Hello,

We build sprayers and small implements for orchards and sell them through farm dealers. Their customers are short of hands at picking time, and barrows and tractors both get stuck between the rows. We would like you to design a remote-controlled tracked cargo chassis: one person walks with it while it carries crates, sacks and tools. We expect to sell 300 a year. It should be an inexpensive machine that lasts, not a premium one.

It must carry 300 kg on the level and 200 kg up a 25-degree bank, and climb 45 degrees empty, which dealers like to show. At least 2 km/h, please, and two hours of full loads on the level per charge, with charging overnight. Our dealers service 48 V equipment, so keep to 48 V, with 2 kW of drive power in total.

The alleys leave 1.0 m of width, and our trailer takes 1.4 m of length. Crates need a flat area of at least 1.0 by 0.7 m, no more than 450 mm above the ground, and must not slide off sideways. An irrigation line 100 mm high runs along the middle of many alleys and has to pass underneath. Empty, it should weigh no more than 180 kg.

Dealers already stock a rubber track 148 mm wide with 60 mm pitch and 38 links. Please use that one. They must be able to change it, and reach the battery and controls, in a yard with hand tools.

It works in mud and rain and gets hosed down. The operator may be 50 m away, ahead or behind. If the signal is lost it must stop, without power it must stay put on the bank, and a bystander must be able to stop it without relying on software.

We are a welding and fabrication shop. At this volume we can't pay for press tools or injection moulds, and two people do the final assembly.

Regards

**Design reasoning**

## What the banks and alleys ask

I size the drive for an empty mass of 162 kg, the sum of its pieces; my first estimate was 145 kg. The sprocket has 7 teeth of 60 mm, so its pitch radius is 7 × 60 / 2π = 67 mm. Rolling resistance is taken as 0.1 and the track's efficiency as 90 %.

| Case | Working, per sprocket | Torque |
|---|---|---|
| 300 kg, level | 4,532 N × 0.1 / 2 × 0.067 / 0.9 | 17 N m |
| 300 kg, turning on the spot, friction 0.5 | (0.5 × 4,532 × 676 / (4 × 672) + 227) N × 0.067 / 0.9 | 59 N m |
| 200 kg up 25° | 3,551 N × 0.513 / 2 × 0.067 / 0.9 | 68 N m |
| Empty up 45° | 1,589 N × 0.778 / 2 × 0.067 / 0.9 | 46 N m |

The bank sets the torque. For the running gear, the worst case is one side's weight, 2.27 kN, on a single wheel or pivot. I double it for bumps, to 4.5 kN.

## Two drives between two tracks

| Choice | Alternative | Why it loses |
|---|---|---|
| One motor per track | One 2 kW motor with steering clutches | Cannot turn the tracks against each other in an alley |
| Worm reducer, motor lengthwise | In-line gearbox, motor crosswise | Tracks leave 524 mm; two 205 mm motors leave 57 mm per gearbox |
| Sprocket raised to 224 mm | Sprocket at wheel height, 92.5 mm | The reducer reaches 72 mm below its axis and would sit 20 mm above the ground |

Each 1,000 W motor gives 3.2 N m at 3,000 rpm. Through 30:1 at 72 % that is 69 N m at 100 rpm, or 2.5 km/h. The bank leaves almost no margin on the continuous rating. Short peaks reach an estimated 135 N m running and 96 N m from rest. Turning on the spot on the bank adds 0.5 × 3,218 N × 676 / (4 × 672) × 0.067 / 0.9 = 30 N m, 98 in all, so a loaded turn there may not start from a standstill.

A worm of this ratio can creep backwards, so each motor has a spring-applied brake of 4 N m. Holding 200 kg on the bank takes 50 N m at the sprocket, at most 50 / 30 = 1.7 N m at the brake.

The sprocket's middle is 135 mm from the reducer's output face. A cast carrier therefore puts a 6205 bearing 43.5 mm from that middle. Peak drive pull is 135 / 0.067 = 2.0 kN; with track tension I allow 3 kN. The 25 mm shaft then sees 3,000 × 43.5 / 1,534 = 85 MPa in bending. Taken about the reducer's middle, the bearing carries 3,000 × 191 / 147.5 = 3.9 kN, half its static rating.

## Four wheels that follow the ground

Four rigid wheels per side would let one stone carry the whole side. I fix the end wheels, 676 mm apart, and hang the middle two on a rocking bogie. It swings 10.6° each way, lifting one wheel about 21 mm, and halves the load per wheel. Springs would add pieces for little gain at walking pace.

Ground wheels have two rims with 64 mm between them, which straddle the track's guide horns with 6 mm on each side. Idler and roller run between the horns with 1 mm on each side at the horns' feet.

The bogie's 19.9 mm pin turns in two greased bronze bushes. There is no seal: fresh grease leaves past the bush flange and carries mud out.

Each track frame is a channel, 124 mm wide, folded from 5 mm plate. Balanced on its bogie, with one side's whole weight on the deck's legs, it sees 1,362 N × 347 mm = 473 N m, or 80 MPa beside the top slot, and 160 MPa with bumps. The pivot's hole weakens it further; the tube welded into that hole has to make up for it, which is to be tested.

## Slack to change a track

The idler's fork slides in a square sleeve, pushed by an M16 screw with a lock nut. It travels 44 mm in and 16 mm out from its drawn position. Drawn in, it gives about 64 mm of slack. I estimate that the horns need 63 mm to pass idler and front wheel, so this is tight.

## A low deck over a tall drive

The motor covers reach 343 mm and the deck frame starts at 353 mm, so the deck cannot go much lower. Its top is at 384.5 mm.

A 1.5 mm sheet weighs 11 kg and lies on 30 mm tubes; 3 mm sheet would add another 11 kg. Two lines of bearers pass the load to four legs. With 3,000 N spread evenly, each line sees about 100 N m, and 100,000 / 1,483 = 67 MPa. All of it in the middle would make 199 MPa at rest, which leaves little of the steel's 235 for bumps, so heavy loads must be spread. Sacks get piled in the middle all the same; doubled for bumps that is 398 MPa, and midway between the legs 2 × 1,500 × 870 / 4 / 1,483 = 440 MPa. The bearers need a section modulus above 1,483 × 440 / 235 = 2,777 mm³, and must run unbroken instead of passing their bending through the cross tubes' 1.5 mm walls. The cross tubes then butt against the bearers, and those welds are to be tested. Rails 142 mm above the deck keep crates in. Low ones slip under, and on the bank a load can slide off the open ends onto the operator: a second rail must go halfway up each side, and removable ones at both heights across each end. The side rails, drawn 975 mm long, must reach the deck's ends to meet them, or crates lose their 1.0 m.

## Wet electrics and a stop without software

A 48 V, 40 Ah pack lies low between the frames. Full loads on the level take 453 N × 0.7 m/s = 317 W at the ground, or about 610 W from the battery at 52 % overall: 3 hours of steady running, 2 to 3 with starts and turns. Charging at 10 A takes 4 hours.

Fuses, contactor, receiver and control board sit in a welded box with a gasketed panel and sealed sockets. The motor controller stands between the motors, where phase leads stay short. Leads run in clips along both sides of the battery tray. Keyed sockets and inline plugs let the harness be made beforehand.

The current for the contactor coil, the precharge and both brakes passes through the stop button. Pressing it cuts the drives and sets the brakes. One antenna faces forward and one rearward.

## Making 300 a year without press tools

| Pieces | Material | Process and what it asks |
|---|---|---|
| Track frames, brackets, bogie plates | mild steel S235, mostly 5 mm | Laser, some bent; flat outlines |
| Shelf ribs | structural steel S355, 8 mm | Laser |
| Deck sheet | mild steel S235, 1.5 mm | Laser |
| Deck frame, rails, legs, cross members | mild steel S235 tube | Sawn square and welded |
| Control box and panel | steel DC01, 1.5 mm | Laser, bent; box welded watertight |
| Wheels, idlers, rollers, carriers | cast iron | Sand cast, turned; 2° draft, 3 mm radii |
| Sprockets | cast steel | Sand cast with teeth; hub machined |
| Axles, drive shafts | steel C45 | Turned |
| Pivot pins | structural steel S355 | Turned; must weld to a plate |
| Pivot bushes | phosphor bronze | Turned, grease way broached |
| Gasket, battery pads | foam, rubber EPDM | Cut on a steel-rule die |

Tracks, motors, reducers, bearings, battery, motor controller and switchgear are bought.

## Assembly and service

1. Weld and paint the chassis; weld the deck separately.
2. Fit bushes, bogies and wheels. Sleeves and spacers pilot in the bearings, so each wheel goes in as one unit.
3. Fit the idlers. Build each drive on the bench, lower it onto its shelf and bolt it.
4. Fit controls, battery and harness.
5. Hook on the tracks and tension them.
6. Two people lower the deck, 27 kg as drawn and about 37 kg with the added rails and bearers, onto two dowels and fit four M8 screws from below.

The same four screws and the stop button's plug free the deck for service, with the machine on its tracks. The control panel opens from the front.

## Check against the brief

| Target | Verdict |
|---|---|
| 300 kg on the level | Torque met: 59 N m when turning, 69 available; bearers too weak for a load piled in the middle; deck joints and track frames at the pivot to be tested |
| 200 kg up 25° | Straight up, open: 68 of 69 N m as drawn, with rolling resistance and efficiencies estimated; the added rails and bearers take about 1.9 more, just past the continuous rating; motor heating, grip and turning there to be tested |
| 45° empty | Torque met, 46 N m; grip missed on plain ground, as tan 45° = 1.0 against the friction of 0.5 taken for turning, so dealers need a ramp with cross battens; grip and tipping there to be tested |
| 2 km/h | Met: 2.5 |
| Two hours; overnight charge | 2 to 3 hours estimated, to be tested; charge 4 hours |
| 48 V, 2 kW | Met |
| Width 1.0 m | Met: 891 mm over the axles' dome nuts |
| Length 1.4 m | Met: 1,185 mm |
| Load area, height | Met: 1,150 by 778 mm between rails, about 1,110 long with the end rails on, 384.5 mm high |
| Crates held sideways | Met for crates taller than the 122 mm gap under the rails; lower ones can slip through |
| No press tools or moulds; two assemblers | Tooling met; assembly by two to be tested |
| 100 mm line underneath | Met: 130 mm over the middle 450 mm |
| 180 kg | 145 to 162 kg estimated as drawn, about 10 more with the added rails and bearers; to be weighed |
| Dealers' track | Used; changing it to be tested |
| Yard service | Met for battery and controls: hand tools |
| Mud and hosing | To be tested |
| 50 m radio | To be tested |
| Stop, signal loss, holding | Stop and brakes need no software; signal loss commands zero speed, to be tested |
| Low price | Not costed |

Weak spots I accept, except where a change is named:
- Beside each track the axle nuts hang about 80 mm above the ground, so the irrigation line must stay near the middle.
- The stop button is on the right front corner only. Nobody behind can pass the machine in an alley to reach it, so a second one, in series, must face rearward from the middle of the deck's rear edge, where a hand stays clear of the running tracks.
- The battery and the motor controller come out only with the deck off.
- The sealing of motors, motor controller and Hall plugs is not yet specified. To stand hosing they must be bought to IP65 at least, brakes included, at a higher price.
- The reducer's rating must be confirmed against the 135 N m peak.

None of these changes is in the model below yet. Next:
1. Draw the second stop, the rails and the bearers, and choose the sealed motors, controller and plugs. Release waits for these.
2. Weigh the additions: each kilogram takes 0.19 N m on the bank, where 1 is spare. About 6 m of rail at 1.1 kg/m and 3 kg more in the bearers alone come to about 10 kg, or 1.9 N m, so motor heating there must be tested with them on.
3. Try the battened ramp; only the dealers' show waits for it.

design.py (build123d, millimetres) builds the pieces and their assembly, and ends with product, the parts list, where each made piece names the folder of its shop programs. Its other words: bodies: what moves as one, the first standing still; joins: how the copies of a body hold; joints: a tree, each at 0 in the pose drawn; stops: copies that meet at the end of a range; couples: gears, screws, belts and cables; followers: pushed along until they touch; rolls: how it runs on the floor; cables: drawn only; order: each copy with the way it comes from, and how far; show: about six seconds of the product at work; along: threaded on before the wire is fixed; carries: the load of its use; yearly: how many are made in a year; spec: the ratings, loads, sizes and flows of such a product; drives: what moves each axis; tools: tool points with their payload. Part 1 of 3:

FILE: design.py
"""Remote-controlled tracked cargo chassis. The drive end is the rear (+x); -y is the left side."""
import math
from functools import cache

from build123d import *


SIDES = (-1, 1)
ON_FLOOR = (Align.CENTER, Align.CENTER, Align.MIN)
HANGING = (Align.CENTER, Align.CENTER, Align.MAX)
PLATE, PLATE_BEND_R, THICK_PLATE, THICK_BEND_R, WELD_CHAMFER = 5, 6, 8, 10, 2.5
EDGE_BREAK = 0.3  # open cut edges of pieces too large or thin to tumble are dressed by hand before painting
CLEAR = {3: 3.4, 4: 4.5, 5: 5.5, 6: 6.6, 8: 9, 12: 13, 16: 17}  # clearance holes
PITCH = {3: 0.5, 4: 0.7, 5: 0.8, 6: 1, 8: 1.25, 12: 1.75, 14: 2, 16: 2}

# Rubber track 148 x 60 x 38
TRACK_W, TRACK_PITCH, TRACK_LINKS, TRACK_Y = 148, 60, 38, 336
CARCASS, CARCASS_EDGE, CARCASS_FLAT, CORD_DEPTH = 13, 8, 108, 7  # the cords close at 38 x 60 round the wheels as drawn
LUG_H, LUG_W, LUG_DRAFT, LUG_ROOT, LUG_END = 17, 17, 12, 4, 32
LUG_JOG, LUG_SHOULDER, LUG_REACH, LUG_LAG, FACET_W = 28, 22, 56, 7, 17
SIPE_W, SIPE_DEPTH, SIPE_PITCH = 1, 1.5, 3.5
SEAM_W, SEAM_DEPTH, SEAM_AT = 2, 1, 7  # mould seams along both edges and down the middle
HORN_L, HORN_W, HORN_H, HORN_Y = 24, 12, 20, 20
WINDOW_L, WINDOW_W = 34, 20  # for the sprocket's teeth

# Wheels
WHEEL_D, WHEEL_W, RIM_W, RIM_T, WEB_T, HUB_D, HUB_W = 125, 104, 20, 4.5, 4.5, 58, 88
WEB_HOLE_D, WEB_HOLE_R, WEB_HOLE_ANGLE = 10, 41, -48
IDLER_D, IDLER_W, IDLER_RIM_T, IDLER_WEB_T, IDLER_HUB_W = 110, 26, 6, 6, 44
CAST_R, CAST_DRAFT = 3, 2
WHEEL_BEARING = dict(bore=20, inner=28.6, outer=47, width=14)  # 6204
WHEEL_CLIP = dict(groove=49.5, width=1.85, thick=1.75, inside=41)  # DIN 472 47 x 1.75
WHEEL_BORE = 46.98  # N7 for the turning outer rings
AXLE_THREAD, AXLE_END, AXLE_WASHER_D, AXLE_WASHER_T = 14, 25, 28, 4
SPACER_D, SPACER_BORE, SPACER_EDGE, WHEEL_SLEEVE_D = 28, 17, 0.4, 26
PILOT_D, SPACER_PILOT, SLEEVE_PILOT = 19.95, 7, 5  # spacers and sleeve sit in the bearings' bores, so a wheel is fitted as one
AXLE_D, AXLE_HOLE, AXLE_EDGE = 16.85, 17.2, 0.5  # the axle slips through spacers and plates and leaves room for zinc and paint
STACK_PLAY = 0.3  # between each spacer and its plate while the wheel goes in; the nuts spring the plates onto the spacers
AXLE_SHORT = STACK_PLAY + 0.5  # the washers locate the axle, which bears on 3.5 or more of each 5 mm plate

# Track frame
FRAME_X, FRAME_L, FRAME_W, FRAME_TOP, FRAME_BOTTOM = 45, 664, 124, 183, 133
WHEEL_BASE, WHEEL_Z = 676, LUG_H + CARCASS + WHEEL_D / 2
LEG_TIP, LEG_KNEE_Z, LEG_HEEL, LEG_ROOT, LEG_Z = 368, 112, 318, 285, 70
EAR_L, EAR_FLAT, EAR_TOP, EAR_NOSE_Z, EAR_KNEE_Z = 73, 41, 215, 202, 120
SLOT_L, SLOT_W = 406, 56
ROLLER_X, ROLLER_Z, IDLER_X, IDLER_Z = 103, 226, -390, 222
IDLER_GAP, ROLLER_LUG_W = 70, 46
FORK_W, ROLLER_W = IDLER_GAP + 2 * THICK_PLATE, IDLER_GAP + 2 * PLATE

# Bogie
PIVOT_Z, BOGIE_BASE, BUFFER_D, BUFFER_L = 159, 222, 38, 14
BOGIE_APEX, BOGIE_TOP, BOGIE_REACH, BOGIE_SHOULDER, BOGIE_TOE, BOGIE_SOLE, BOGIE_ARCH = 14, 24, 136, -42, 112, -86, -34
PIVOT_TUBE_D, BUSH_D, BUSH_BORE, BUSH_L, BUSH_FLANGE_D, BUSH_FLANGE, BUSH_TIGHT = 32, 25, 20, 25, 35, 3, 0.05
PIN_D, PIN_SPIGOT_L = 19.9, 4  # one pin runs in both bushes
PIN_SPIGOT_D, PIN_HOLE, PIN_WELD_CHAMFER = 14.65, 15, 1.5  # the plates sit on slim spigots, which leave the nut a wide shoulder to clamp against
PIN_LEAD, PIN_LEAD_ANGLE, PIN_LEAD_R = 2, 15, 2  # both ends of the journal have a blended lead-in for the bushes
PIVOT_GROOVE_D, PIVOT_GROOVE_W, PIVOT_GROOVE_LIP = 22.3, 2, 2  # a collar of grease in each bush keeps mud out; fresh grease purges over the lip
GREASE_WAY_W, GREASE_WAY_DEPTH = 2, 0.5  # it leads the grease along the bore to the collar, and lies to the side, out of the load
NIPPLE_THREAD, NIPPLE_LEAN = 6, 45  # a grease gun reaches it through the frame's slot
BOGIE_W = FRAME_W + 2 * (BUSH_FLANGE + 0.5 + PLATE)

# Tensioner
SLEEVE, SLEEVE_L, SLEEVE_X = (40, 40, 2), 165, -272
FOOT_L, FOOT_H, FOOT_X = 100, 35, -213
FORK_H, FORK_REACH = 40, 69
SHANK, SHANK_L = (35, 35, 3), 160
SLIDE_IN, SLIDE_OUT = 44, 16  # drawn in, the loop has 64 of slack; the horns need 63 to pass the idler and the front wheel together
STOP_X, STOP_SLOT_W = -190, 9
TENSION_THREAD, TENSION_L = 16, 110
WELD_NUT = {8: (14, 6.5), 16: (24, 13)}  # DIN 929: across flats, height
WELD_COLLAR, WELD_NUT_HOLE = {8: (10.4, 0.9), 16: (18.7, 1.8)}, {8: 10.5, 16: 19}  # DIN 929: the centring collar's diameter and height, and its hole

# Drive
SPROCKET_X, SPROCKET_Z, TEETH, TOOTH_ANGLE = 476, 224, 7, 54
SPROCKET_ROOT_D, SPROCKET_TIP_D, SPROCKET_RING_D, SPROCKET_W, SPROCKET_WEB = 120, 144, 94, 18, 10
TOOTH_W, TOOTH_R, SPROCKET_HUB_D, SPROCKET_HUB_W = 28, 9, 46, 48
SPROCKET_HOLE_D, SPROCKET_HOLE_PCD, SPROCKET_HOLES = 14, 70, 3
DRIVE_Y, RATIO = 145, 30
SHAFT_D, COLLAR_D, KEY_W, KEY_H, KEY_DEPTH = 25, 32, 8, 7, 4  # DIN 6885 keys
LONG_KEY, SHORT_KEY, SHAFT_THREAD, SHAFT_THREAD_L, SHAFT_TAP, SHAFT_TAP_L = 80, 36, 12, 24, 8, 20  # keys and tapped end
END_WASHER_D, END_WASHER_T, SHAFT_SPACER_L, CROSS_PIN_D, CROSS_PIN_L, CROSS_PIN_BACK = 35, 5, 12, 3, 22, 5.5
CARRIER_BEARING = dict(bore=25, inner=33.6, outer=52, width=15)  # 6205
CARRIER_CLIP = dict(groove=55, width=2.15, thick=2, inside=45)  # DIN 472 52 x 2
CARRIER_D, CARRIER_L, CARRIER_FLANGE = 64, 109, 12
CARRIER_BORE, CARRIER_FLOAT = 52.02, 1  # the reducer locates the shaft, so this outer ring floats between its circlips

# Worm reducer, size 063, with its catalogue faces
REDUCER_L, REDUCER_W, REDUCER_BELOW, REDUCER_ABOVE, REDUCER_WALL, WORM_OFFSET = 144, 103, 72, 102, 8, 63
REDUCER_BOSS_D, REDUCER_BOSS_W, REDUCER_SPIGOT_D, REDUCER_PCD, REDUCER_TAP_L, OUTPUT_L, OUTPUT_D = 110, 106, 80, 95, 16, 112, 45
FOOT_HOLE, FOOT_ALONG, FOOT_ACROSS, FOOT_UPPER, INPUT_X, INPUT_FLANGE = 8.5, 50, 42.5, 80, -95, 14
WORM_D, WORM_WHEEL_D, WORM_BEARING_D, OUTPUT_BEARING_D, SEAL_D = 28, 97, 62, 75, 65
SIDE_COVER_D, SIDE_COVER_Y, SIDE_COVER_PCD, SIDE_COVER_SCREWS, BOSS_POCKET = 122, 45, 130, 6, (10, 20, 3)
CAP_HOLE_PCD, FLUTE, FLUTE_Z, FOOT_POCKET, FOOT_POCKET_PITCH, OIL_PLUG_Z = 76, (10, 92), 8, (10, 7), 22, 22
# Brushless motor, 110 frame, with its catalogue faces
MOTOR_W, MOTOR_L, MOTOR_FLANGE, MOTOR_SPIGOT_D, MOTOR_PCD, MOTOR_SHAFT_D, MOTOR_SHAFT_L, MOTOR_KEY = 110, 125, 12, 95, 130, 19, 40, 6
COVER_D, COVER_L, STATOR_D, STATOR_L, ROTOR_D, BRAKE_D, BRAKE_L = 112, 80, 94, 70, 55, 85, 36
OUTLET_OUT, OUTLET_BACK, OUTLET_PITCH = 67, 115, 14

# Chassis
CLEARANCE = 130
MEMBER = (70, 50, 3)
LEG, LEG_L = (30, 40, 2), 205
CAP_EAR, DECK_SCREW_AT, CAP_HOLE = (-42, 86), (-30, 72), 10  # each leg's cap has an ear, with free room under it for a driver
DOWEL_D, DOWEL_L = 8, 16  # two diagonal caps locate the deck
GUARD_L, GUARD_REACH, GUARD_Z = 400, 105, 151  # a bumper ahead of the panel, its controls and the antenna
RIB_LOW, RIB_KNEE, SADDLE_L, SADDLE_H = 28, 34, 50, 12
END_PLATE_H, SHELF_W, SHELF_WINDOW = 56, 108, (90, 50)
TRAY_T, TRAY_Z, TRAY_DRAIN, TRAY_DRAIN_SPAN = 2, 140, 12, 62
CONTROLLER_X, CONTROLLER_SHELF, CONTROLLER_WINDOW = 360, (168, 156), (132, 116)
REAR_ANTENNA_X, TONGUE_W = 505, 36  # it stands between the reducers, open toward an operator who walks behind

# Deck
DECK_L, DECK_W, DECK_SHEET, SHEET_INSET = 1150, 820, 1.5, 1
DECK_TUBE, CROSS_TUBES = (30, 30, 1.5), 5  # ribs and bearers
RAIL_TUBE, RAIL_L, POST_L, POSTS = (20, 20, 2), 975, 124, 4
PAD_L, PAD_W, PAD_T, PAD_OVERHANG, PAD_EYE_D, PAD_EYE_X = 100, 40, 10, 42, 8, 30

# Emergency stop: it faces out from the deck's right edge, at the front corner
STOP_BUTTON_X, STOP_BUTTON_IN, STOP_BRACKET, STOP_BRACKET_X, STOP_BRACKET_T = -538, 3, (55, 140, 44), -568, 2  # the bracket's face, cheek and height
STOP_CLIP_BACK, STOP_CLIP_DOWN, STOP_CLIP_BORE = 125, 33, 5

# Battery
PACK, BATTERY_X, PACK_PLAY, PACK_SOCKET = (310, 180, 170), -26, 2.5, (-95, 130)  # the case holds +-1; the play is on each side
RUBBER_PAD, RUBBER_PAD_Y, PAD_CORNER = (140, 30, 3), 62, 3  # the bar clamps the pack between these
BATTERY_STOP_H, BATTERY_STOP_T = 38, 3
STUD_L, STUD_OUT, BAR_END = 220, 16, 12  # the studs take up the pack's height
CLIP_XS, CLIP_Z, CLIP_BORE, CLIP_RISE, CLIP_TAB = (-150, 70), 170, 12, 22, 4
CONTROLLER, CONTROLLER_HOLES = (180, 120, 56), (150, 138)

# The white plug that hangs in each motor's Hall cable
HALL_PLUG, HALL_PLUG_AT = (24, 18, 36), (168, 170, 158)
BRAKE_PLUG, BRAKE_PLUG_X = (12, 10, 30), 205

# Control box, X to the right and Y up as seen from the front
BOX_W, BOX_H, BOX_DEPTH, BOX_T, BOX_LIP, BOX_Z = 340, 130, 100, 1.5, 22, 258
END_HOLE_Z, SEAL_WASHER = 52, (14, 6.2, 1.5)
BOX_SCREW_Y, BOX_SCREW_OFF, RIVET_NUT = 40, 9, dict(body=9, head=13, thick=1.5, length=12)
PANEL_T, PANEL_SCREW_OUT, PANEL_SCREW_PITCH = 1.5, 15, 120
GASKET_OUT, GASKET_W, GASKET_T = 2, 8, 3  # the panel stops on its clinch nuts, 2 high, and squeezes the foam by a third
BOARD, BOARD_CORNER, BOARD_AT, BOARD_HOLES, STANDOFF_L = (120, 80, 1.6), 3, (-68, 14), (110, 70), 8
CONTACTOR_AT, CONTACTOR_HOLES, FUSE_AT, FUSE_HOLES = (40, 16), 54, (98, 16), 70
CONTACTOR_H, CONTACTOR_STUDS, CONTACTOR_STUD_L, FUSE_STUDS, ISOLATOR_STUDS, FOOT_T, LUG_T, TAP_FUSE = 44, 20, 12, 30, 22, 4, 1.5, (14, 26, 12)
POWER_AT, METER_AT, CHARGE_AT, ISOLATOR_AT, RECEIVER_AT = (-90, 16), (-50, 16), (-10, 16), (110, 16), (-128, -36)
PLUGS = {"stop": (-40, 31), "power": (-18, 31), "meter": (4, 31), "charger": (30, 31), "supply": (50, 13), "coil": (48, -12),  # on the board
         "receiver": (-28, -31), "signal": (12, -31)}
OPERATOR_D, OPERATOR_HOLE, ISOLATOR_HOLES, RECEIVER_HOLES, ANTENNA_D, ANTENNA_HOLE = 22, 22.5, 56, 60, 6, 6.6
LARGE_D, SMALL_D, SOCKET_FLANGE, SOCKET_NOSE, SOCKET_BACK, SOCKET_PLAY = 25, 12, 3, 10, 16, 0.3  # sealed bulkhead sockets
BULKHEADS = {"Battery": ((68, -42), LARGE_D), "Drive": ((18, -42), LARGE_D), "Signal": ((-45, -44), OPERATOR_D), "Antenna": ((-95, -44), SMALL_D)}
SEAL_CORD, SEAL_DEPTH, SEAL_OVER = 1.5, 1.2, 2  # an O-ring lies round each thread that passes a wall, with a bore so much larger
CLINCH = dict(shank=5.4, body=7.9, height=2)  # M4 clinch nut
STANDOFF_D = 4.2

# Sizes that follow
FRAME_FRONT, FRAME_REAR = FRAME_X - FRAME_L / 2, FRAME_X + FRAME_L / 2
FRAME_BEND_Z, PIVOT_HOLE = FRAME_TOP - PLATE - PLATE_BEND_R, PIVOT_TUBE_D + 0.3
MEMBER_L, MEMBER_Z = 2 * TRACK_Y - FRAME_W, FRAME_TOP - MEMBER[1] / 2
TRAY_L = FRAME_L - 2 * MEMBER[0]
SHELF_TOP, END_PLATE_X = SPROCKET_Z - REDUCER_BELOW, SPROCKET_X + REDUCER_L / 2
SHELF_L = END_PLATE_X - FRAME_REAR
UPRIGHT_X, FRONT_LEG_X = END_PLATE_X + PLATE + LEG[0] / 2, FRAME_FRONT - LEG[0] / 2
LEG_TOP = CLEARANCE + LEG_L
DECK_UNDER = LEG_TOP + THICK_PLATE + PAD_T
GUARD_X = FRAME_FRONT - LEG[0] - GUARD_REACH
PIN_L = BOGIE_W - 2 * PLATE
PIN_LEAD_D = PIN_D - 2 * PIN_LEAD * math.tan(math.radians(PIN_LEAD_ANGLE))
PIVOT_GROOVE_AT = BUSH_FLANGE - PIVOT_GROOVE_LIP - PIVOT_GROOVE_W / 2
DECK_TOP = DECK_UNDER + DECK_TUBE[1] + DECK_SHEET
CROSS_L, CROSS_PITCH = DECK_W - 2 * DECK_TUBE[0], (DECK_L - DECK_TUBE[0]) / (CROSS_TUBES - 1)
BEARER_L = CROSS_PITCH - DECK_TUBE[0]
RAIL_Y, POST_PITCH = DECK_W / 2 - SHEET_INSET - RAIL_TUBE[0] / 2, (RAIL_L - RAIL_TUBE[0]) / (POSTS - 1)
BOGIE_ARM = math.hypot(BOGIE_BASE / 2, PIVOT_Z - WHEEL_Z)
BOGIE_SWING = round(math.degrees(math.asin((PIVOT_Z - WHEEL_Z) / BOGIE_ARM) - math.asin((PIVOT_Z - FRAME_BOTTOM + BUFFER_D / 2) / BOGIE_ARM)), 1)
SHANK_X = IDLER_X + FORK_REACH
PUSH_X = SHANK_X + SHANK_L + PLATE
STOP_SLOT_L = SLIDE_IN + SLIDE_OUT + 8
STOP_SLOT_AT = STOP_X - SHANK_X + (SLIDE_OUT - SLIDE_IN) / 2
SEAT_L = OUTPUT_L - 2
HUB_AT = TRACK_Y - SPROCKET_HUB_W / 2 - DRIVE_Y - OUTPUT_L / 2
COLLAR_L = HUB_AT - SHAFT_SPACER_L - CARRIER_BEARING["width"]
THREAD_AT = HUB_AT + SPROCKET_HUB_W - 1
SHAFT_END = THREAD_AT + SHAFT_THREAD_L
CARRIER_SEAT = COLLAR_L + (OUTPUT_L - REDUCER_BOSS_W) / 2
CARRIER_CLIPS = (CARRIER_SEAT - CARRIER_FLOAT - CARRIER_CLIP["thick"], CARRIER_SEAT + CARRIER_BEARING["width"] + CARRIER_FLOAT)
CARRIER_GROOVES = (CARRIER_CLIPS[0], CARRIER_CLIPS[1] + CARRIER_CLIP["thick"] - CARRIER_CLIP["width"])
CARRIER_RECESS = (REDUCER_SPIGOT_D + 0.04, 4)  # diameter, depth
WORM_Z, MOTOR_X = SPROCKET_Z + WORM_OFFSET, SPROCKET_X + INPUT_X
TRAY_FLOOR, TRAY_W = TRAY_Z + TRAY_T, PACK[1] + 2 * (PACK_PLAY + TRAY_T)
BATTERY_Z = TRAY_FLOOR + RUBBER_PAD[2]
STUD_SPAN, BAR_Z = PACK[0] + 2 * STUD_OUT, BATTERY_Z + PACK[2] + RUBBER_PAD[2]
BAR_L = STUD_SPAN + 2 * BAR_END
CONTROLLER_Z = FRAME_TOP + PLATE
BOX_X = FRAME_FRONT - LEG[0] - RIVET_NUT["thick"]


def polar(radius, degrees):
    return radius * math.cos(math.radians(degrees)), radius * math.sin(math.radians(degrees))


def corners(width, height):
    return [(a * width / 2, b * height / 2) for a in SIDES for b in SIDES]


def pair(at, across=0, up=0):
    return [(at[0] + s * across / 2, at[1] + s * up / 2) for s in SIDES]


def outline(points, plane=Plane.XY):
    """A face through (x, y) or (x, y, corner radius)."""
    with BuildSketch(plane) as face:
        drawn = [p[:2] for p in points]
        turn = sum(a[0] * b[1] - a[1] * b[0] for a, b in zip(drawn, drawn[1:] + drawn[:1]))
        Polygon(*(drawn if turn > 0 else drawn[::-1]), align=None)
        for x, y, radius in (p for p in points if len(p) == 3):
            fillet(face.vertices().sort_by_distance((x, y))[0], radius)
    return face.sketch


def both_sides(points):
    """The right half of an outline, and its mirror image."""
    return points + [(-p[0], *p[1:]) for p in reversed(points) if p[0]]


def both_ends(points):
    """The upper half of a turned section, and its mirror image."""
    return points + [(p[0], -p[1], *p[2:]) for p in reversed(points) if p[1]]


def folded(points, thickness, radius, plane):
    """The section of a sheet with square bends; the metal lies left of the line through points."""
    ways = [(Vector(b) - Vector(a)).normalized() for a, b in zip(points, points[1:])]
    lefts = [Vector(-w.Y, w.X) * thickness for w in ways]
    near, far = [points[0]], [tuple(Vector(points[0]) + lefts[0])[:2]]
    for k, point in enumerate(points[1:-1]):
        outside = ways[k].cross(ways[k + 1]).Z > 0
        near.append((*point, radius + thickness * outside))
        far.append((*tuple(Vector(point) + lefts[k] + lefts[k + 1])[:2], radius + thickness * (not outside)))
    return outline(near + [points[-1], tuple(Vector(points[-1]) + lefts[-1])[:2]] + far[::-1], plane)


def tube_radius(size):
    return size[2] + 1


def tube_section(size):
    width, height, wall = size
    with BuildSketch() as section:
        RectangleRounded(width, height, tube_radius(size))
        RectangleRounded(width - 2 * wall, height - 2 * wall, tube_radius(size) - wall, mode=Mode.SUBTRACT)
    return section.sketch


def tube(size, length):
    with BuildPart() as piece:
        extrude(tube_section(size), length)
    return piece.part


def open_tube(size, length):
    """Both ends stay open to the hand, and are broken inside and out."""
    with BuildPart() as piece:
        extrude(tube_section(size), length)
        ends = piece.edges().group_by(Axis.Z)
        chamfer(ends[0] + ends[-1], EDGE_BREAK)
    return piece.part


def plate(length, width, thickness=PLATE, holes=(), corner=1, edge=0):
    """A rectangular plate with holes (x, y, diameter); edge breaks its rim."""
    with BuildPart() as piece:
        with BuildSketch():
            RectangleRounded(length, width, corner)
            for x, y, d in holes:
                with Locations((x, y)):
                    Circle(d / 2, mode=Mode.SUBTRACT)
        extrude(amount=thickness)
        if edge:
            chamfer([rim for face in piece.faces().filter_by(Plane.XY) for rim in face.outer_wire().edges()], edge)
    return piece.part


def ring(outside, bore, length, edge=0):
    with BuildPart() as piece:
        with BuildSketch():
            Circle(outside / 2)
            Circle(bore / 2, mode=Mode.SUBTRACT)
        extrude(amount=length)
        if edge:
            chamfer(piece.edges().filter_by(GeomType.CIRCLE), edge)
    return piece.part


# ---------------------------------------------------------------- deck

def make_deck_sheet():
    """Notched for the posts, which stand on the side tubes."""
    with BuildPart() as sheet:
        with BuildSketch():
            RectangleRounded(DECK_L - 2 * SHEET_INSET, DECK_W - 2 * SHEET_INSET, 2)
            with GridLocations(POST_PITCH, 2 * RAIL_Y, POSTS, 2):
                Rectangle(RAIL_TUBE[0] + 1, RAIL_TUBE[1] + 1, mode=Mode.SUBTRACT)
        extrude(amount=DECK_SHEET)
        chamfer(sheet.edges().group_by(Axis.Z)[-1], EDGE_BREAK)
    return sheet.part


def make_side_tube():
    return open_tube(DECK_TUBE, DECK_L)


def make_cross_tube():
    return tube(DECK_TUBE, CROSS_L)


def make_bearer():
    return tube(DECK_TUBE, BEARER_L)


def make_rail():
    return open_tube(RAIL_TUBE, RAIL_L)


def make_post():
    return tube(RAIL_TUBE, POST_L)


def leg_ear():
    """The corners that a leg's cap and the deck's pad share, from the leg's axis."""
    x, y = CAP_EAR
    return [(-LEG[0] / 2, LEG[1] / 2, 5), (-LEG[0] / 2, y, 5), (x, y, 5)]


def make_deck_pad():
    with BuildPart() as pad:
        front, half = PAD_OVERHANG - PAD_L, PAD_W / 2
        extrude(outline([(front, -half, 2), (PAD_OVERHANG, -half, 2), (PAD_OVERHANG, half, 2), *leg_ear(), (CAP_EAR[0], half, 5), (front, half, 2)]), PAD_T)
        with Locations((PAD_EYE_X, 0)):
            Hole(PAD_EYE_D / 2)
        with Locations(DECK_SCREW_AT):
            Hole(4)  # tapped M8, clear of the deck's tubes
        Hole(CLEAR[DOWEL_D] / 2)  # for a dowel
    return pad.part


def make_stop_bracket():  # its cheek shields the button and its cable from the front
    with BuildPart() as bracket:
        face, cheek, height = STOP_BRACKET
        extrude(folded([(face, 0), (0, 0), (0, -cheek)], STOP_BRACKET_T, STOP_BRACKET_T, Plane.XY), -height)
        with Locations(Plane.XZ * Pos(STOP_BUTTON_X - STOP_BRACKET_X, -height / 2)):
            Cylinder(OPERATOR_HOLE / 2, 10, mode=Mode.SUBTRACT)
        with Locations(Plane.YZ * Pos(-STOP_CLIP_BACK, -STOP_CLIP_DOWN)):
            Cylinder(2, 10, mode=Mode.SUBTRACT)  # for the cable clip's clinch stud
    return bracket.part


# ---------------------------------------------------------------- track frames and chassis

def frame_side():
    """One flange of a track frame up to its bend: a leg at each end, and an ear at the front that guards the idler's fork."""
    with BuildSketch() as side:
        end, relief = FRAME_L / 2, FRAME_BEND_Z - PLATE
        legs = both_sides([(LEG_TIP, LEG_Z, 5), (LEG_HEEL, LEG_Z, 15), (LEG_ROOT, FRAME_BOTTOM, 30)])
        ear = [(-end - EAR_L, EAR_KNEE_Z, 40), (-end - EAR_L, EAR_NOSE_Z, 6), (-end - EAR_FLAT, EAR_TOP, 30), (-end - PLATE, EAR_TOP, 12),
               (-end - PLATE, relief, 2), (-end, relief, 2)]
        add(outline(legs + ear + [(-end, FRAME_BEND_Z), (end, FRAME_BEND_Z), (end, FRAME_BEND_Z - 1, 2), (LEG_TIP, LEG_KNEE_Z, 40)]))
        with Locations(*pair((0, WHEEL_Z), WHEEL_BASE)):
            Circle(AXLE_HOLE / 2, mode=Mode.SUBTRACT)
    return side.sketch


def make_track_frame():
    with BuildPart() as frame:
        w = FRAME_W / 2
        extrude(folded([(w, FRAME_BOTTOM), (w, FRAME_TOP), (-w, FRAME_TOP), (-w, FRAME_BOTTOM)], PLATE, PLATE_BEND_R, Plane.YZ), FRAME_L / 2, both=True)
        for offset in (-w, w - PLATE):
            extrude(Plane.XZ.offset(offset) * frame_side(), PLATE)
        skin = [edge for face in frame.faces().sort_by(SortBy.AREA)[-10:] for edge in face.outer_wire().edges()]  # top, bends and flanges, inside and out
        chamfer([edge for edge in skin if skin.count(edge) == 1], EDGE_BREAK)
        with BuildSketch(Plane.XY.offset(FRAME_TOP)):
            SlotOverall(SLOT_L, SLOT_W)
        extrude(amount=-PLATE, mode=Mode.SUBTRACT)
        chamfer(frame.edges(Select.LAST).filter_by(Plane.XY), EDGE_BREAK)
        with Locations(Plane.XZ * Pos(0, PIVOT_Z)):
            Cylinder(PIVOT_HOLE / 2, FRAME_W, mode=Mode.SUBTRACT)
    return frame.part


def make_bulkhead():  # stiffens the channel where a cross member meets it
    with BuildPart() as bulkhead:
        with BuildSketch() as blank:
            Rectangle(FRAME_W - 2 * PLATE - 0.4, FRAME_TOP - PLATE - FRAME_BOTTOM, align=(Align.CENTER, Align.MIN))
            chamfer(blank.vertices().group_by(Axis.Y)[-1], PLATE_BEND_R + 2)
        extrude(amount=PLATE)
    return bulkhead.part


def make_pivot_tube():
    with BuildPart() as pivot:
        Cylinder(PIVOT_TUBE_D / 2, FRAME_W)
        chamfer(pivot.edges().filter_by(GeomType.CIRCLE), WELD_CHAMFER)  # the weld fills it and is dressed flush
        Hole(BUSH_D / 2)
        chamfer(pivot.edges().filter_by(GeomType.CIRCLE).group_by(SortBy.RADIUS)[0], 0.5)
        Cylinder(NIPPLE_THREAD / 2, PIVOT_TUBE_D, rotation=(-90, 0, 0), align=ON_FLOOR, mode=Mode.SUBTRACT)  # tapped; it feeds the room between the bushes
    return pivot.part


def make_roller_lug():
    with BuildPart() as lug:
        with BuildSketch():
            Circle(ROLLER_LUG_W / 2)
            Rectangle(ROLLER_LUG_W, ROLLER_Z - FRAME_TOP, align=(Align.CENTER, Align.MAX))
            Circle(AXLE_HOLE / 2, mode=Mode.SUBTRACT)
        extrude(amount=PLATE)
    return lug.part


def make_sleeve():
    with BuildPart() as sleeve:
        extrude(tube_section(SLEEVE), SLEEVE_L)
        with Locations(Plane.XZ.offset(-SLEEVE[1] / 2) * Pos(0, STOP_X - SLEEVE_X)):
            Cylinder(WELD_NUT_HOLE[8] / 2, 10, mode=Mode.SUBTRACT)  # for the stop screw's weld nut
    return sleeve.part


def make_sleeve_foot():
    return plate(FOOT_L, FOOT_H)


def make_sleeve_end():
    return plate(SLEEVE[0], SLEEVE[1], holes=[(0, 0, WELD_NUT_HOLE[TENSION_THREAD])], corner=tube_radius(SLEEVE))


def make_cross_member():
    return tube(MEMBER, MEMBER_L)


def make_reducer_shelf():
    with BuildPart() as shelf:
        with BuildSketch():
            Rectangle(SHELF_L, SHELF_W, align=(Align.MAX, Align.CENTER))
            with Locations((-REDUCER_L / 2, 0)):
                RectangleRounded(*SHELF_WINDOW, 15, mode=Mode.SUBTRACT)  # lets mud out
        extrude(amount=PLATE)
        with Locations(*pair((-REDUCER_L / 2 - FOOT_ALONG, 0), up=2 * FOOT_ACROSS)):
            Hole(CLEAR[8] / 2)
    return shelf.part


def make_shelf_rib():
    """It hooks over the rear cross member, and carries the deck's leg and the track's pull."""
    with BuildPart() as rib:
        top = FRAME_TOP - CLEARANCE
        extrude(outline([(0, 0), (SHELF_L, 0), (SHELF_L, RIB_LOW), (RIB_KNEE, RIB_LOW, 15), (SADDLE_H, top + SADDLE_H, 8), (-SADDLE_L, top + SADDLE_H / 2, 3),
                         (-SADDLE_L, top), (0, top)]), THICK_PLATE)
    return rib.part


def make_end_plate():
    up = SPROCKET_Z - FOOT_ALONG - CLEARANCE - END_PLATE_H / 2
    return plate(SHELF_W + 2 * THICK_PLATE, END_PLATE_H, holes=[(s * FOOT_ACROSS, up, CLEAR[8]) for s in SIDES], corner=2)


def make_upright():
    return tube(LEG, LEG_L)


def make_front_leg():
    with BuildPart() as leg:
        extrude(tube_section(LEG), LEG_L)
        with Locations(Plane.YZ.offset(-LEG[0] / 2)):
            with Locations(*pair((BOX_SCREW_OFF, BOX_Z - CLEARANCE), up=2 * BOX_SCREW_Y)):
                Cylinder(RIVET_NUT["body"] / 2, 10, mode=Mode.SUBTRACT)  # for the control box's rivet nuts
    return leg.part


def make_leg_cap():
    with BuildPart() as cap:
        x, y, r = LEG[0] / 2, LEG[1] / 2, tube_radius(LEG)
        extrude(outline([(-x, -y, r), (x, -y, r), (x, y, r), *leg_ear(), (CAP_EAR[0], 0, 10)]), THICK_PLATE)
        with Locations(DECK_SCREW_AT):
            Hole(CAP_HOLE / 2)
        Hole(DOWEL_D / 2)  # reamed
    return cap.part


def make_guard_arm():
    return tube(DECK_TUBE, GUARD_REACH)


def make_guard_bar():
    return open_tube(DECK_TUBE, GUARD_L)


def make_battery_tray():
    with BuildPart() as tray:
        wall = FRAME_TOP - TRAY_Z
        extrude(folded([(-TRAY_W / 2, wall), (-TRAY_W / 2, 0), (TRAY_W / 2, 0), (TRAY_W / 2, wall)], TRAY_T, TRAY_T, Plane.YZ), TRAY_L / 2, both=True)
        with Locations(*pair((BATTERY_X - FRAME_X, 0), STUD_SPAN)):
            Hole(CLEAR[6] / 2)
        with Locations(*pair((0, 0), up=TRAY_DRAIN_SPAN)):
            Hole(TRAY_DRAIN / 2)
        with Locations(Plane.XZ):
            with Locations(*[(x - FRAME_X, CLIP_Z - TRAY_Z) for x in CLIP_XS]):
                Cylinder(2, 2 * TRAY_W, mode=Mode.SUBTRACT)  # for the cable clips' clinch studs
    return tray.part


def make_battery_stop():  # water runs past its corners
    with BuildPart() as stop:
        with BuildSketch() as blank:
            Rectangle(TRAY_W - 2 * TRAY_T - 0.4, BATTERY_STOP_H, align=(Align.CENTER, Align.MIN))
            chamfer(blank.vertices().group_by(Axis.Y)[0], 8)
        extrude(amount=BATTERY_STOP_T)
    return stop.part


def make_controller_shelf():
    with BuildPart() as shelf:
        with BuildSketch():
            RectangleRounded(*CONTROLLER_SHELF, 6)
            antenna = REAR_ANTENNA_X - CONTROLLER_X
            with Locations((antenna / 2, 0)):
                SlotCenterToCenter(antenna, TONGUE_W)
            RectangleRounded(*CONTROLLER_WINDOW, 10, mode=Mode.SUBTRACT)
        extrude(amount=PLATE)
        with Locations((antenna, 0)):
            Hole((SMALL_D + SOCKET_PLAY) / 2)
        with Locations(*corners(*CONTROLLER_HOLES)):
            Hole(2.5)  # tapped M5
    return shelf.part


# ---------------------------------------------------------------- bogie and tensioner

def make_bogie_plate():
    with BuildPart() as bogie:
        extrude(outline(both_sides([(0, BOGIE_ARCH, 70), (BOGIE_TOE, BOGIE_SOLE, 25), (BOGIE_REACH, BOGIE_SOLE + 6, 6),
                                    (BOGIE_REACH, BOGIE_SHOULDER, 20), (BOGIE_APEX, BOGIE_TOP, 5)])), PLATE)
        Hole(PIN_HOLE / 2)
        with Locations(*pair((0, WHEEL_Z - PIVOT_Z), BOGIE_BASE)):
            Hole(AXLE_HOLE / 2)
    return bogie.part


PIN_SEAT = PIN_L + PLATE - AXLE_SHORT


def make_pivot_pin():
    """Welded into the outer bogie plate; a nut clamps the inner plate to its shoulder."""
    with BuildPart() as pin:
        spigot, journal, lead = PIN_SPIGOT_D / 2, PIN_D / 2, PIN_LEAD_D / 2
        revolve(outline([(0, -PIN_SPIGOT_L), (spigot - PIN_WELD_CHAMFER, -PIN_SPIGOT_L), (spigot, PIN_WELD_CHAMFER - PIN_SPIGOT_L), (spigot, 0), (lead, 0),
                         (journal, PIN_LEAD, PIN_LEAD_R), (journal, PIN_L - PIN_LEAD, PIN_LEAD_R), (lead, PIN_L), (spigot, PIN_L),
                         (spigot, PIN_SEAT - AXLE_EDGE), *threaded_end(AXLE_THREAD, PIN_SEAT, AXLE_END)], Plane.XZ), Axis.Z)
    return pin.part


def make_pivot_bush():
    with BuildPart() as bush:
        Cylinder((BUSH_D + BUSH_TIGHT) / 2, BUSH_L, align=HANGING)
        Cylinder(BUSH_FLANGE_D / 2, BUSH_FLANGE, align=ON_FLOOR)
        Hole(BUSH_BORE / 2)
        ends = bush.edges().filter_by(GeomType.CIRCLE).group_by(Axis.Z)
        chamfer(ends[0] + ends[-1], 0.5)
        with Locations((0, 0, PIVOT_GROOVE_AT)):
            Cylinder(PIVOT_GROOVE_D / 2, PIVOT_GROOVE_W, mode=Mode.SUBTRACT)
            Box(BUSH_BORE / 2 + GREASE_WAY_DEPTH, GREASE_WAY_W, BUSH_L + PIVOT_GROOVE_AT, align=(Align.MIN, Align.CENTER, Align.MAX), mode=Mode.SUBTRACT)
    return bush.part


def make_fork():
    with BuildPart() as fork:
        tip = -FORK_H / 2
        extrude(folded([(tip, -FORK_W / 2), (FORK_REACH, -FORK_W / 2), (FORK_REACH, FORK_W / 2), (tip, FORK_W / 2)], THICK_PLATE, THICK_BEND_R, Plane.XY), FORK_H / 2, both=True)
        with BuildSketch(Plane.XZ):
            Rectangle(FORK_H, FORK_H, align=(Align.MAX, Align.CENTER))
            Circle(FORK_H / 2, mode=Mode.SUBTRACT)
            Circle(AXLE_HOLE / 2)
        extrude(amount=FORK_W, both=True, mode=Mode.SUBTRACT)
    return fork.part


def make_shank():
    with BuildPart() as shank:
        extrude(tube_section(SHANK), SHANK_L)
        with BuildSketch(Plane.XZ.offset(-SHANK[1] / 2)):
            with Locations((0, STOP_SLOT_AT)):
                SlotOverall(STOP_SLOT_L, STOP_SLOT_W, rotation=90)  # for the stop screw
        extrude(amount=5, mode=Mode.SUBTRACT)
    return shank.part


def make_push_plate():
    return plate(SHANK[0] - 4, SHANK[1] - 4, corner=2)


# ---------------------------------------------------------------- wheels and axles

def lean(depth):
    return depth * math.tan(math.radians(CAST_DRAFT))


def bearing_bore(hub_width):
    """One bore through the hub, with a circlip groove behind each bearing."""
    r, end, groove = WHEEL_BORE / 2, hub_width / 2, WHEEL_CLIP["groove"] / 2
    seat = end - WHEEL_BEARING["width"]
    back = seat - WHEEL_CLIP["thick"]
    front = back + WHEEL_CLIP["width"]
    return [(r, back), (groove, back), (groove, front), (r, front), (r, end - 0.5), (r + 0.5, end)]


def wheel_section(stock=0):
    """Half the section outside the bore, from the hub's end to the waist; stock is left for turning."""
    hub, rim, inside = HUB_D / 2, WHEEL_D / 2 + stock, WHEEL_D / 2 - RIM_T
    back = WHEEL_W / 2 - RIM_W
    web, edge, end = back + WEB_T, WHEEL_W / 2 + stock, HUB_W / 2 + stock
    rise = (edge - web, end - web)
    tread = [(rim - lean(RIM_W), edge), (rim, back)] if stock else [(rim - 1, edge), (rim, edge - 1), (rim, back)]
    return [(hub - lean(rise[1]), end), (hub, web, CAST_R), (inside, web, CAST_R), (inside + lean(rise[0]), edge), *tread, (hub - 1, back, CAST_R)]


def make_ground_wheel():
    with BuildPart() as wheel:
        revolve(outline(both_ends(bearing_bore(HUB_W) + wheel_section()), Plane.XZ), Axis.Z)
        with Locations((WEB_HOLE_R, 0)):
            Hole(WEB_HOLE_D / 2)
    return wheel.part


def idler_section(stock=0):
    hub, rim, inside = HUB_D / 2, IDLER_D / 2 + stock, IDLER_D / 2 - IDLER_RIM_T
    web, edge, end = IDLER_WEB_T / 2, IDLER_W / 2, IDLER_HUB_W / 2 + stock
    tread = [(rim - lean(edge), edge), (rim, 0)] if stock else [(rim - 2, edge), (rim, edge - 2)]
    return [(hub - lean(end - web), end), (hub, web, CAST_R), (inside, web, CAST_R), (inside + lean(edge - web), edge), *tread]


def make_idler():
    with BuildPart() as idler:
        revolve(outline(both_ends(bearing_bore(IDLER_HUB_W) + idler_section()), Plane.XZ), Axis.Z)
    return idler.part


def threaded_end(d, start, length):
    """Section of a threaded end from its shoulder; the thread runs out under the washer."""
    lead = 0.75 * PITCH[d]
    return [(d / 2, start), (d / 2, start + length - lead), (d / 2 - lead, start + length), (0, start + length)]


def axle_end(shoulder):
    return [(AXLE_D / 2, shoulder - AXLE_EDGE), (AXLE_D / 2 - AXLE_EDGE, shoulder)] + threaded_end(AXLE_THREAD, shoulder, AXLE_END)


def axle(width):
    with BuildPart() as piece:
        revolve(outline(both_ends(axle_end(width / 2 - AXLE_SHORT)), Plane.XZ), Axis.Z)
    return piece.part


def make_wheel_axle():
    return axle(FRAME_W)


def make_bogie_axle():
    return axle(BOGIE_W)


def make_idler_axle():
    return axle(FORK_W)


def make_roller_axle():
    return axle(ROLLER_W)


def bush_steps(steps):
    """Turned steps (diameter, length) round the axle's bore. The first is a pilot, and its shoulder is z = 0."""
    with BuildPart() as piece:
        z = -steps[0][1]
        for d, length in steps:
            with Locations((0, 0, z)):
                Cylinder(d / 2, length, align=ON_FLOOR)
            z += length
        Hole(SPACER_BORE / 2)
        ends = piece.edges().filter_by(GeomType.CIRCLE).group_by(Axis.Z)
        chamfer(ends[0] + ends[-1], SPACER_EDGE)
    return piece.part


def sleeve_steps(hub_width):
    return [(PILOT_D, SLEEVE_PILOT), (WHEEL_SLEEVE_D, hub_width - 2 * WHEEL_BEARING["width"]), (PILOT_D, SLEEVE_PILOT)]


WHEEL_SPACER = [(PILOT_D, SPACER_PILOT), (SPACER_D, (FRAME_W - HUB_W) / 2 - PLATE - STACK_PLAY)]
BOGIE_SPACER = [(PILOT_D, SPACER_PILOT), (SPACER_D, (BOGIE_W - HUB_W) / 2 - PLATE - STACK_PLAY - BUFFER_L), (BUFFER_D, BUFFER_L)]


def make_wheel_sleeve():
    return bush_steps(sleeve_steps(HUB_W))


def make_idler_sleeve():
    return bush_steps(sleeve_steps(IDLER_HUB_W))


def make_wheel_spacer():
    return bush_steps(WHEEL_SPACER)


def make_bogie_spacer():
    """Its collar meets the track frame at the end of the bogie's swing."""
    return bush_steps(BOGIE_SPACER)


# ---------------------------------------------------------------- sprocket drive

def sprocket_outline():
    with BuildSketch() as teeth:
        Circle(SPROCKET_ROOT_D / 2)
        foot = SPROCKET_ROOT_D / 2 - 5
        nose = SPROCKET_TIP_D / 2
        with PolarLocations(0, TEETH):
            add(outline([(foot, -TOOTH_W / 2), (nose, -TOOTH_R, TOOTH_R), (nose, TOOTH_R, TOOTH_R), (foot, TOOTH_W / 2)]))
        fillet([v for v in teeth.vertices() if abs(math.hypot(v.X, v.Y) - SPROCKET_ROOT_D / 2) < 0.01], 4)
    return teeth.sketch


def sprocket_blank(stock=0):
    """The casting without its bore; stock is left on the hub's ends."""
    with BuildPart() as blank:
        for way in SIDES:
            extrude(sprocket_outline(), SPROCKET_W / 2, dir=(0, 0, way), taper=CAST_DRAFT)
        hub, rim, web, end = SPROCKET_HUB_D / 2, SPROCKET_RING_D / 2, SPROCKET_WEB / 2, SPROCKET_HUB_W / 2 + stock
        Cylinder(rim + 3, SPROCKET_W, mode=Mode.SUBTRACT)
        revolve(outline(both_ends([(0, end), (hub - lean(end - web), end), (hub, web, CAST_R), (rim, web, CAST_R),
                                   (rim + lean(SPROCKET_W / 2 - web), SPROCKET_W / 2), (rim + 4, SPROCKET_W / 2)]), Plane.XZ), Axis.Z)
    return blank.part


def make_sprocket():
    with BuildPart() as sprocket:
        add(sprocket_blank())
        revolve(outline(both_ends([(0, SPROCKET_HUB_W / 2), (SHAFT_D / 2 + 0.5, SPROCKET_HUB_W / 2), (SHAFT_D / 2, SPROCKET_HUB_W / 2 - 0.5)]), Plane.XZ), Axis.Z, mode=Mode.SUBTRACT)
        Box(SHAFT_D / 2 + KEY_H - KEY_DEPTH + 0.3, KEY_W, SPROCKET_HUB_W, align=(Align.MIN, Align.CENTER, Align.CENTER), mode=Mode.SUBTRACT)
        with PolarLocations(SPROCKET_HOLE_PCD / 2, SPROCKET_HOLES):
            Hole(SPROCKET_HOLE_D / 2)
    return sprocket.part


KEYWAYS = ((-SEAT_L / 2, LONG_KEY), (HUB_AT + SPROCKET_HUB_W / 2, SHORT_KEY))  # middle, length
SLIP_D, JOURNAL_D = SHAFT_D - 0.03, SHAFT_D + 0.01  # turned to slip in the hubs, ground k6 in the bearing
KEYWAY_W = KEY_W - 0.03  # P9: the keys sit tight


def make_drive_shaft():
    with BuildPart() as shaft:
        slip, journal, collar, seat = SLIP_D / 2, JOURNAL_D / 2, COLLAR_D / 2, COLLAR_L + CARRIER_BEARING["width"]
        revolve(outline([(0, -SEAT_L), (slip - 1, -SEAT_L), (slip, 1 - SEAT_L), (slip, 0), (collar, 0), (collar, COLLAR_L), (journal, COLLAR_L), (journal, seat),
                         (slip, seat + 1), (slip, THREAD_AT - 1), (slip - 1, THREAD_AT), *threaded_end(SHAFT_THREAD, THREAD_AT, SHAFT_THREAD_L)], Plane.XZ), Axis.Z)
        with BuildSketch(Plane.YZ.offset(SHAFT_D / 2 - KEY_DEPTH)):
            for middle, length in KEYWAYS:
                with Locations((0, middle)):
                    SlotOverall(length, KEYWAY_W, rotation=90)
        extrude(amount=KEY_H, mode=Mode.SUBTRACT)
        with Locations((0, 0, -SEAT_L)):
            Cylinder(SHAFT_TAP / 2, SHAFT_TAP_L, align=ON_FLOOR, mode=Mode.SUBTRACT)
            Cylinder((SHAFT_TAP - 1.2) / 2, SHAFT_TAP_L + 4, align=ON_FLOOR, mode=Mode.SUBTRACT)
        with Locations(Plane.YZ * Pos(0, SHAFT_END - CROSS_PIN_BACK)):
            Cylinder(CROSS_PIN_D / 2, SHAFT_D, mode=Mode.SUBTRACT)
    return shaft.part


def make_bearing_carrier():
    with BuildPart() as carrier:
        bore, groove, width = CARRIER_BORE / 2, CARRIER_CLIP["groove"] / 2, CARRIER_CLIP["width"]
        recess, depth, barrel, flange = CARRIER_RECESS[0] / 2, CARRIER_RECESS[1], CARRIER_D / 2, REDUCER_BOSS_D / 2
        inside = [(recess + 0.5, 0), (recess, 0.5), (recess, depth), (bore + 1, depth), (bore, depth + 1)]
        for z in CARRIER_GROOVES:
            inside += [(bore, z), (groove, z), (groove, z + width), (bore, z + width)]
        revolve(outline(inside + [(bore, CARRIER_L - 0.5), (bore + 0.5, CARRIER_L), (barrel, CARRIER_L),
                                  (barrel + lean(CARRIER_L - CARRIER_FLANGE), CARRIER_FLANGE, CAST_R), (flange, CARRIER_FLANGE), (flange, 0)], Plane.XZ), Axis.Z)
        with PolarLocations(REDUCER_PCD / 2, 4, 45):
            Hole(CLEAR[8] / 2)
    return carrier.part


def make_shaft_spacer():
    return ring(COLLAR_D, SHAFT_D + 0.2, SHAFT_SPACER_L, 0.3)


def make_sprocket_washer():
    return ring(END_WASHER_D, CLEAR[SHAFT_THREAD], END_WASHER_T)


def make_shaft_washer():
    return ring(END_WASHER_D, CLEAR[SHAFT_TAP], END_WASHER_T)


# ---------------------------------------------------------------- battery and control box

def make_battery_bar():
    with BuildPart() as bar:
        extrude(tube_section(RAIL_TUBE), BAR_L)
        with Locations(Plane.XZ):
            with Locations(*pair((0, BAR_L / 2), up=STUD_SPAN)):
                Cylinder(CLEAR[6] / 2, RAIL_TUBE[1], mode=Mode.SUBTRACT)
    return bar.part


def make_battery_pad():
    return plate(*RUBBER_PAD, corner=PAD_CORNER)


OPERATORS = (POWER_AT, METER_AT, CHARGE_AT)
BOARD_POSTS = [(BOARD_AT[0] + x, BOARD_AT[1] + y) for x, y in corners(*BOARD_HOLES)]
GEAR_STUDS = pair(CONTACTOR_AT, up=CONTACTOR_HOLES) + pair(FUSE_AT, up=FUSE_HOLES)
BOX_SCREWS = [(x - BOX_SCREW_OFF, y) for x, y in corners(2 * DRIVE_Y, 2 * BOX_SCREW_Y)]
PANEL_SCREWS = corners(BOX_W + 2 * PANEL_SCREW_OUT, BOX_H - 2 * PANEL_SCREW_OUT) + corners(PANEL_SCREW_PITCH, BOX_H + 2 * PANEL_SCREW_OUT)
UNIT_STUDS = pair(ISOLATOR_AT, ISOLATOR_HOLES) + pair(RECEIVER_AT, RECEIVER_HOLES)
BACK_HOLES = [*[(*p, CLEAR[6]) for p in BOX_SCREWS], *[(*p, STANDOFF_D) for p in BOARD_POSTS], *[(*p, 4) for p in GEAR_STUDS],
              *[(*p, d + SOCKET_PLAY) for p, d in BULKHEADS.values()]]


def make_control_box():
    """Top, back and bottom; the two ends and the flange are welded to it all round."""
    with BuildPart() as box:
        h, d = BOX_H / 2, BOX_DEPTH - BOX_T
        extrude(folded([(-h, d), (-h, 0), (h, 0), (h, d)], BOX_T, BOX_T, Plane.YZ), BOX_W / 2 - BOX_T, both=True)
        for x, y, dia in BACK_HOLES:
            with Locations((x, y)):
                Hole(dia / 2)
    return box.part

def make_box_end():
    """The right one takes the stop button's socket, the left one the breather."""
    with BuildPart() as end:
        extrude(outline(both_sides([(BOX_H / 2, 0, 2 * BOX_T), (BOX_H / 2, BOX_DEPTH - BOX_T)])), BOX_T)
        with Locations((0, END_HOLE_Z)):
            Hole((SMALL_D + SOCKET_PLAY) / 2)
    return end.part


def make_box_flange():
    """One flat frame, so that no joint runs under the gasket."""
    with BuildPart() as flange:
        add(plate(BOX_W + 2 * BOX_LIP, BOX_H + 2 * BOX_LIP, BOX_T, [(*p, CLINCH["shank"]) for p in PANEL_SCREWS], corner=4, edge=EDGE_BREAK))
        Box(BOX_W - 2 * BOX_T, BOX_H - 2 * BOX_T, BOX_T, align=ON_FLOOR, mode=Mode.SUBTRACT)
    return flange.part


def make_gasket():
    with BuildPart() as gasket:
        with BuildSketch():
            RectangleRounded(BOX_W + 2 * (GASKET_OUT + GASKET_W), BOX_H + 2 * (GASKET_OUT + GASKET_W), GASKET_OUT + GASKET_W)
            RectangleRounded(BOX_W + 2 * GASKET_OUT, BOX_H + 2 * GASKET_OUT, GASKET_OUT, mode=Mode.SUBTRACT)
        extrude(amount=GASKET_T)
    return gasket.part


def make_panel():
    holes = [*[(*p, CLEAR[4]) for p in PANEL_SCREWS], *[(*p, 4) for p in UNIT_STUDS], *[(*p, OPERATOR_HOLE) for p in (*OPERATORS, ISOLATOR_AT)],
             (*RECEIVER_AT, ANTENNA_HOLE)]
    return plate(BOX_W + 2 * BOX_LIP, BOX_H + 2 * BOX_LIP, PANEL_T, holes, corner=4, edge=EDGE_BREAK)


def make_control_board():
    return plate(*BOARD, holes=[(x, y, 3.2) for x, y in corners(*BOARD_HOLES)], corner=BOARD_CORNER)


# ---------------------------------------------------------------- rubber track, bought

TRACK_WHEELS = [((SPROCKET_X, SPROCKET_Z), SPROCKET_ROOT_D / 2), ((IDLER_X, IDLER_Z), IDLER_D / 2),
                ((FRAME_X - WHEEL_BASE / 2, WHEEL_Z), WHEEL_D / 2), ((FRAME_X + WHEEL_BASE / 2, WHEEL_Z), WHEEL_D / 2)]


def track_loop(out):
    """The closed line that lies out from the track's inner face, from where it leaves the sprocket."""
    with BuildLine() as loop:
        normals = []
        for (a, ra), (b, rb) in zip(TRACK_WHEELS, TRACK_WHEELS[1:] + TRACK_WHEELS[:1]):
            normals.append(math.degrees(math.atan2(b[1] - a[1], b[0] - a[0]) - math.acos((ra - rb) / math.dist(a, b))))
        for k, (centre, r) in enumerate(TRACK_WHEELS):
            ahead, r_ahead = TRACK_WHEELS[(k + 1) % 4]
            Line(Vector(centre) + polar(r + out, normals[k]), Vector(ahead) + polar(r_ahead + out, normals[k]))
            CenterArc(ahead, r_ahead + out, normals[k], (normals[(k + 1) % 4] - normals[k]) % 360)
    return Wire(loop.edges())


def track_stations(lead):
    """A place on the inner face for each link, lead ahead of the sprocket windows: X along the track, Z outward."""
    cord = track_loop(CORD_DEPTH)
    first = cord.param_at_point(Vector(SPROCKET_X, SPROCKET_Z) + polar(SPROCKET_ROOT_D / 2 + CORD_DEPTH, TOOTH_ANGLE))
    for k in range(TRACK_LINKS):
        at = (first + k / TRACK_LINKS + lead / cord.length) % 1
        way = cord.tangent_at(at)
        out = Vector(way.Y, -way.X)
        yield Location(Plane(cord.position_at(at) - out * CORD_DEPTH, x_dir=way, z_dir=out))


def tread_lugs():
    """One link's two cranked lugs, with sipes in their sloping ends and a facet on each shoulder."""
    with BuildPart() as lugs:
        front, edge = (LUG_JOG + LUG_W) / 2, TRACK_W / 2 - 0.5
        crank = [(front, edge), (front - LUG_W, edge), (front - LUG_W, edge - LUG_SHOULDER), (-front, edge - LUG_SHOULDER), (-front, edge - LUG_REACH),
                 (LUG_W - front, edge - LUG_REACH), (LUG_W - front, edge - LUG_SHOULDER - LUG_W), (front, edge - LUG_SHOULDER - LUG_W)]
        extrude(outline(crank, Plane.XY.offset(CARCASS - LUG_ROOT)), LUG_H + LUG_ROOT, taper=LUG_DRAFT)
        with Locations(Pos(front - LUG_W / 2, edge - 1.5, CARCASS + 0.5) * Rot(LUG_END, 0, 0)):
            Box(LUG_W, LUG_SHOULDER, 2 * LUG_H, align=(Align.CENTER, Align.MIN, Align.MIN), mode=Mode.SUBTRACT)
            with GridLocations(SIPE_PITCH, 0, 2, 1):
                Box(SIPE_W, 2 * SIPE_DEPTH, 2 * LUG_H, align=ON_FLOOR, mode=Mode.SUBTRACT)
        with Locations(Pos(-LUG_W / 2 + 2, edge - LUG_SHOULDER - 2.5, CARCASS + 7) * Rot(LUG_END, 0, 0)):
            Box(FACET_W, 5, LUG_H, align=(Align.CENTER, Align.MIN, Align.MIN), mode=Mode.SUBTRACT)
        mirror(about=Plane.XZ)
    return lugs.part


def guide_horns():
    with BuildPart() as horns:
        with BuildSketch(Plane.XY.offset(2)):
            with GridLocations(0, 2 * HORN_Y, 1, 2):
                Rectangle(HORN_L, HORN_W)
        with BuildSketch(Plane.XY.offset(-HORN_H)):
            with GridLocations(0, 2 * HORN_Y, 1, 2):
                Rectangle(HORN_L / 2, HORN_W / 2)
        feet, tips = horns.pending_faces[:2], horns.pending_faces[2:]
        for foot, tip in zip(feet, tips):
            loft([foot, tip], ruled=True)
    return horns.part


def make_track():
    link = track_loop(CORD_DEPTH).length / TRACK_LINKS
    with BuildPart() as tread:
        with Locations(*track_stations(link / 2 + LUG_LAG)):
            add(tread_lugs())
        extrude(Face(track_loop(CARCASS + LUG_H)), TRACK_W, both=True, mode=Mode.INTERSECT)
    with BuildPart() as track:
        inner = track_loop(0)
        start = Plane(inner @ 0, x_dir=(0, 0, 1), z_dir=inner % 0)
        edge, seam = TRACK_W / 2, SEAM_W / 2
        section = [(CARCASS_FLAT / 2, 0), (edge, CARCASS - CARCASS_EDGE), (edge, SEAM_AT - seam), (edge - SEAM_DEPTH, SEAM_AT), (edge, SEAM_AT + seam),
                   (edge, CARCASS), (seam, CARCASS), (0, CARCASS - SEAM_DEPTH)]
        sweep(outline(both_sides(section), start), inner, is_frenet=False)
        with Locations(*track_stations(0)):
            Box(WINDOW_L, WINDOW_W, 3 * CARCASS, mode=Mode.SUBTRACT)
        with Locations(*track_stations(link / 2)):
            add(guide_horns())
        add(tread.part)
    return track.part


# ---------------------------------------------------------------- worm reducer, bought: output along Y, motor toward -X

WORM_PLANE = Plane.YZ * Pos(0, WORM_OFFSET)
SIDE_TAPS = [polar(REDUCER_PCD / 2, 45 * k) for k in range(8)]
MOTOR_SCREWS = [polar(MOTOR_PCD / 2, 45 + 90 * k) for k in range(4)]
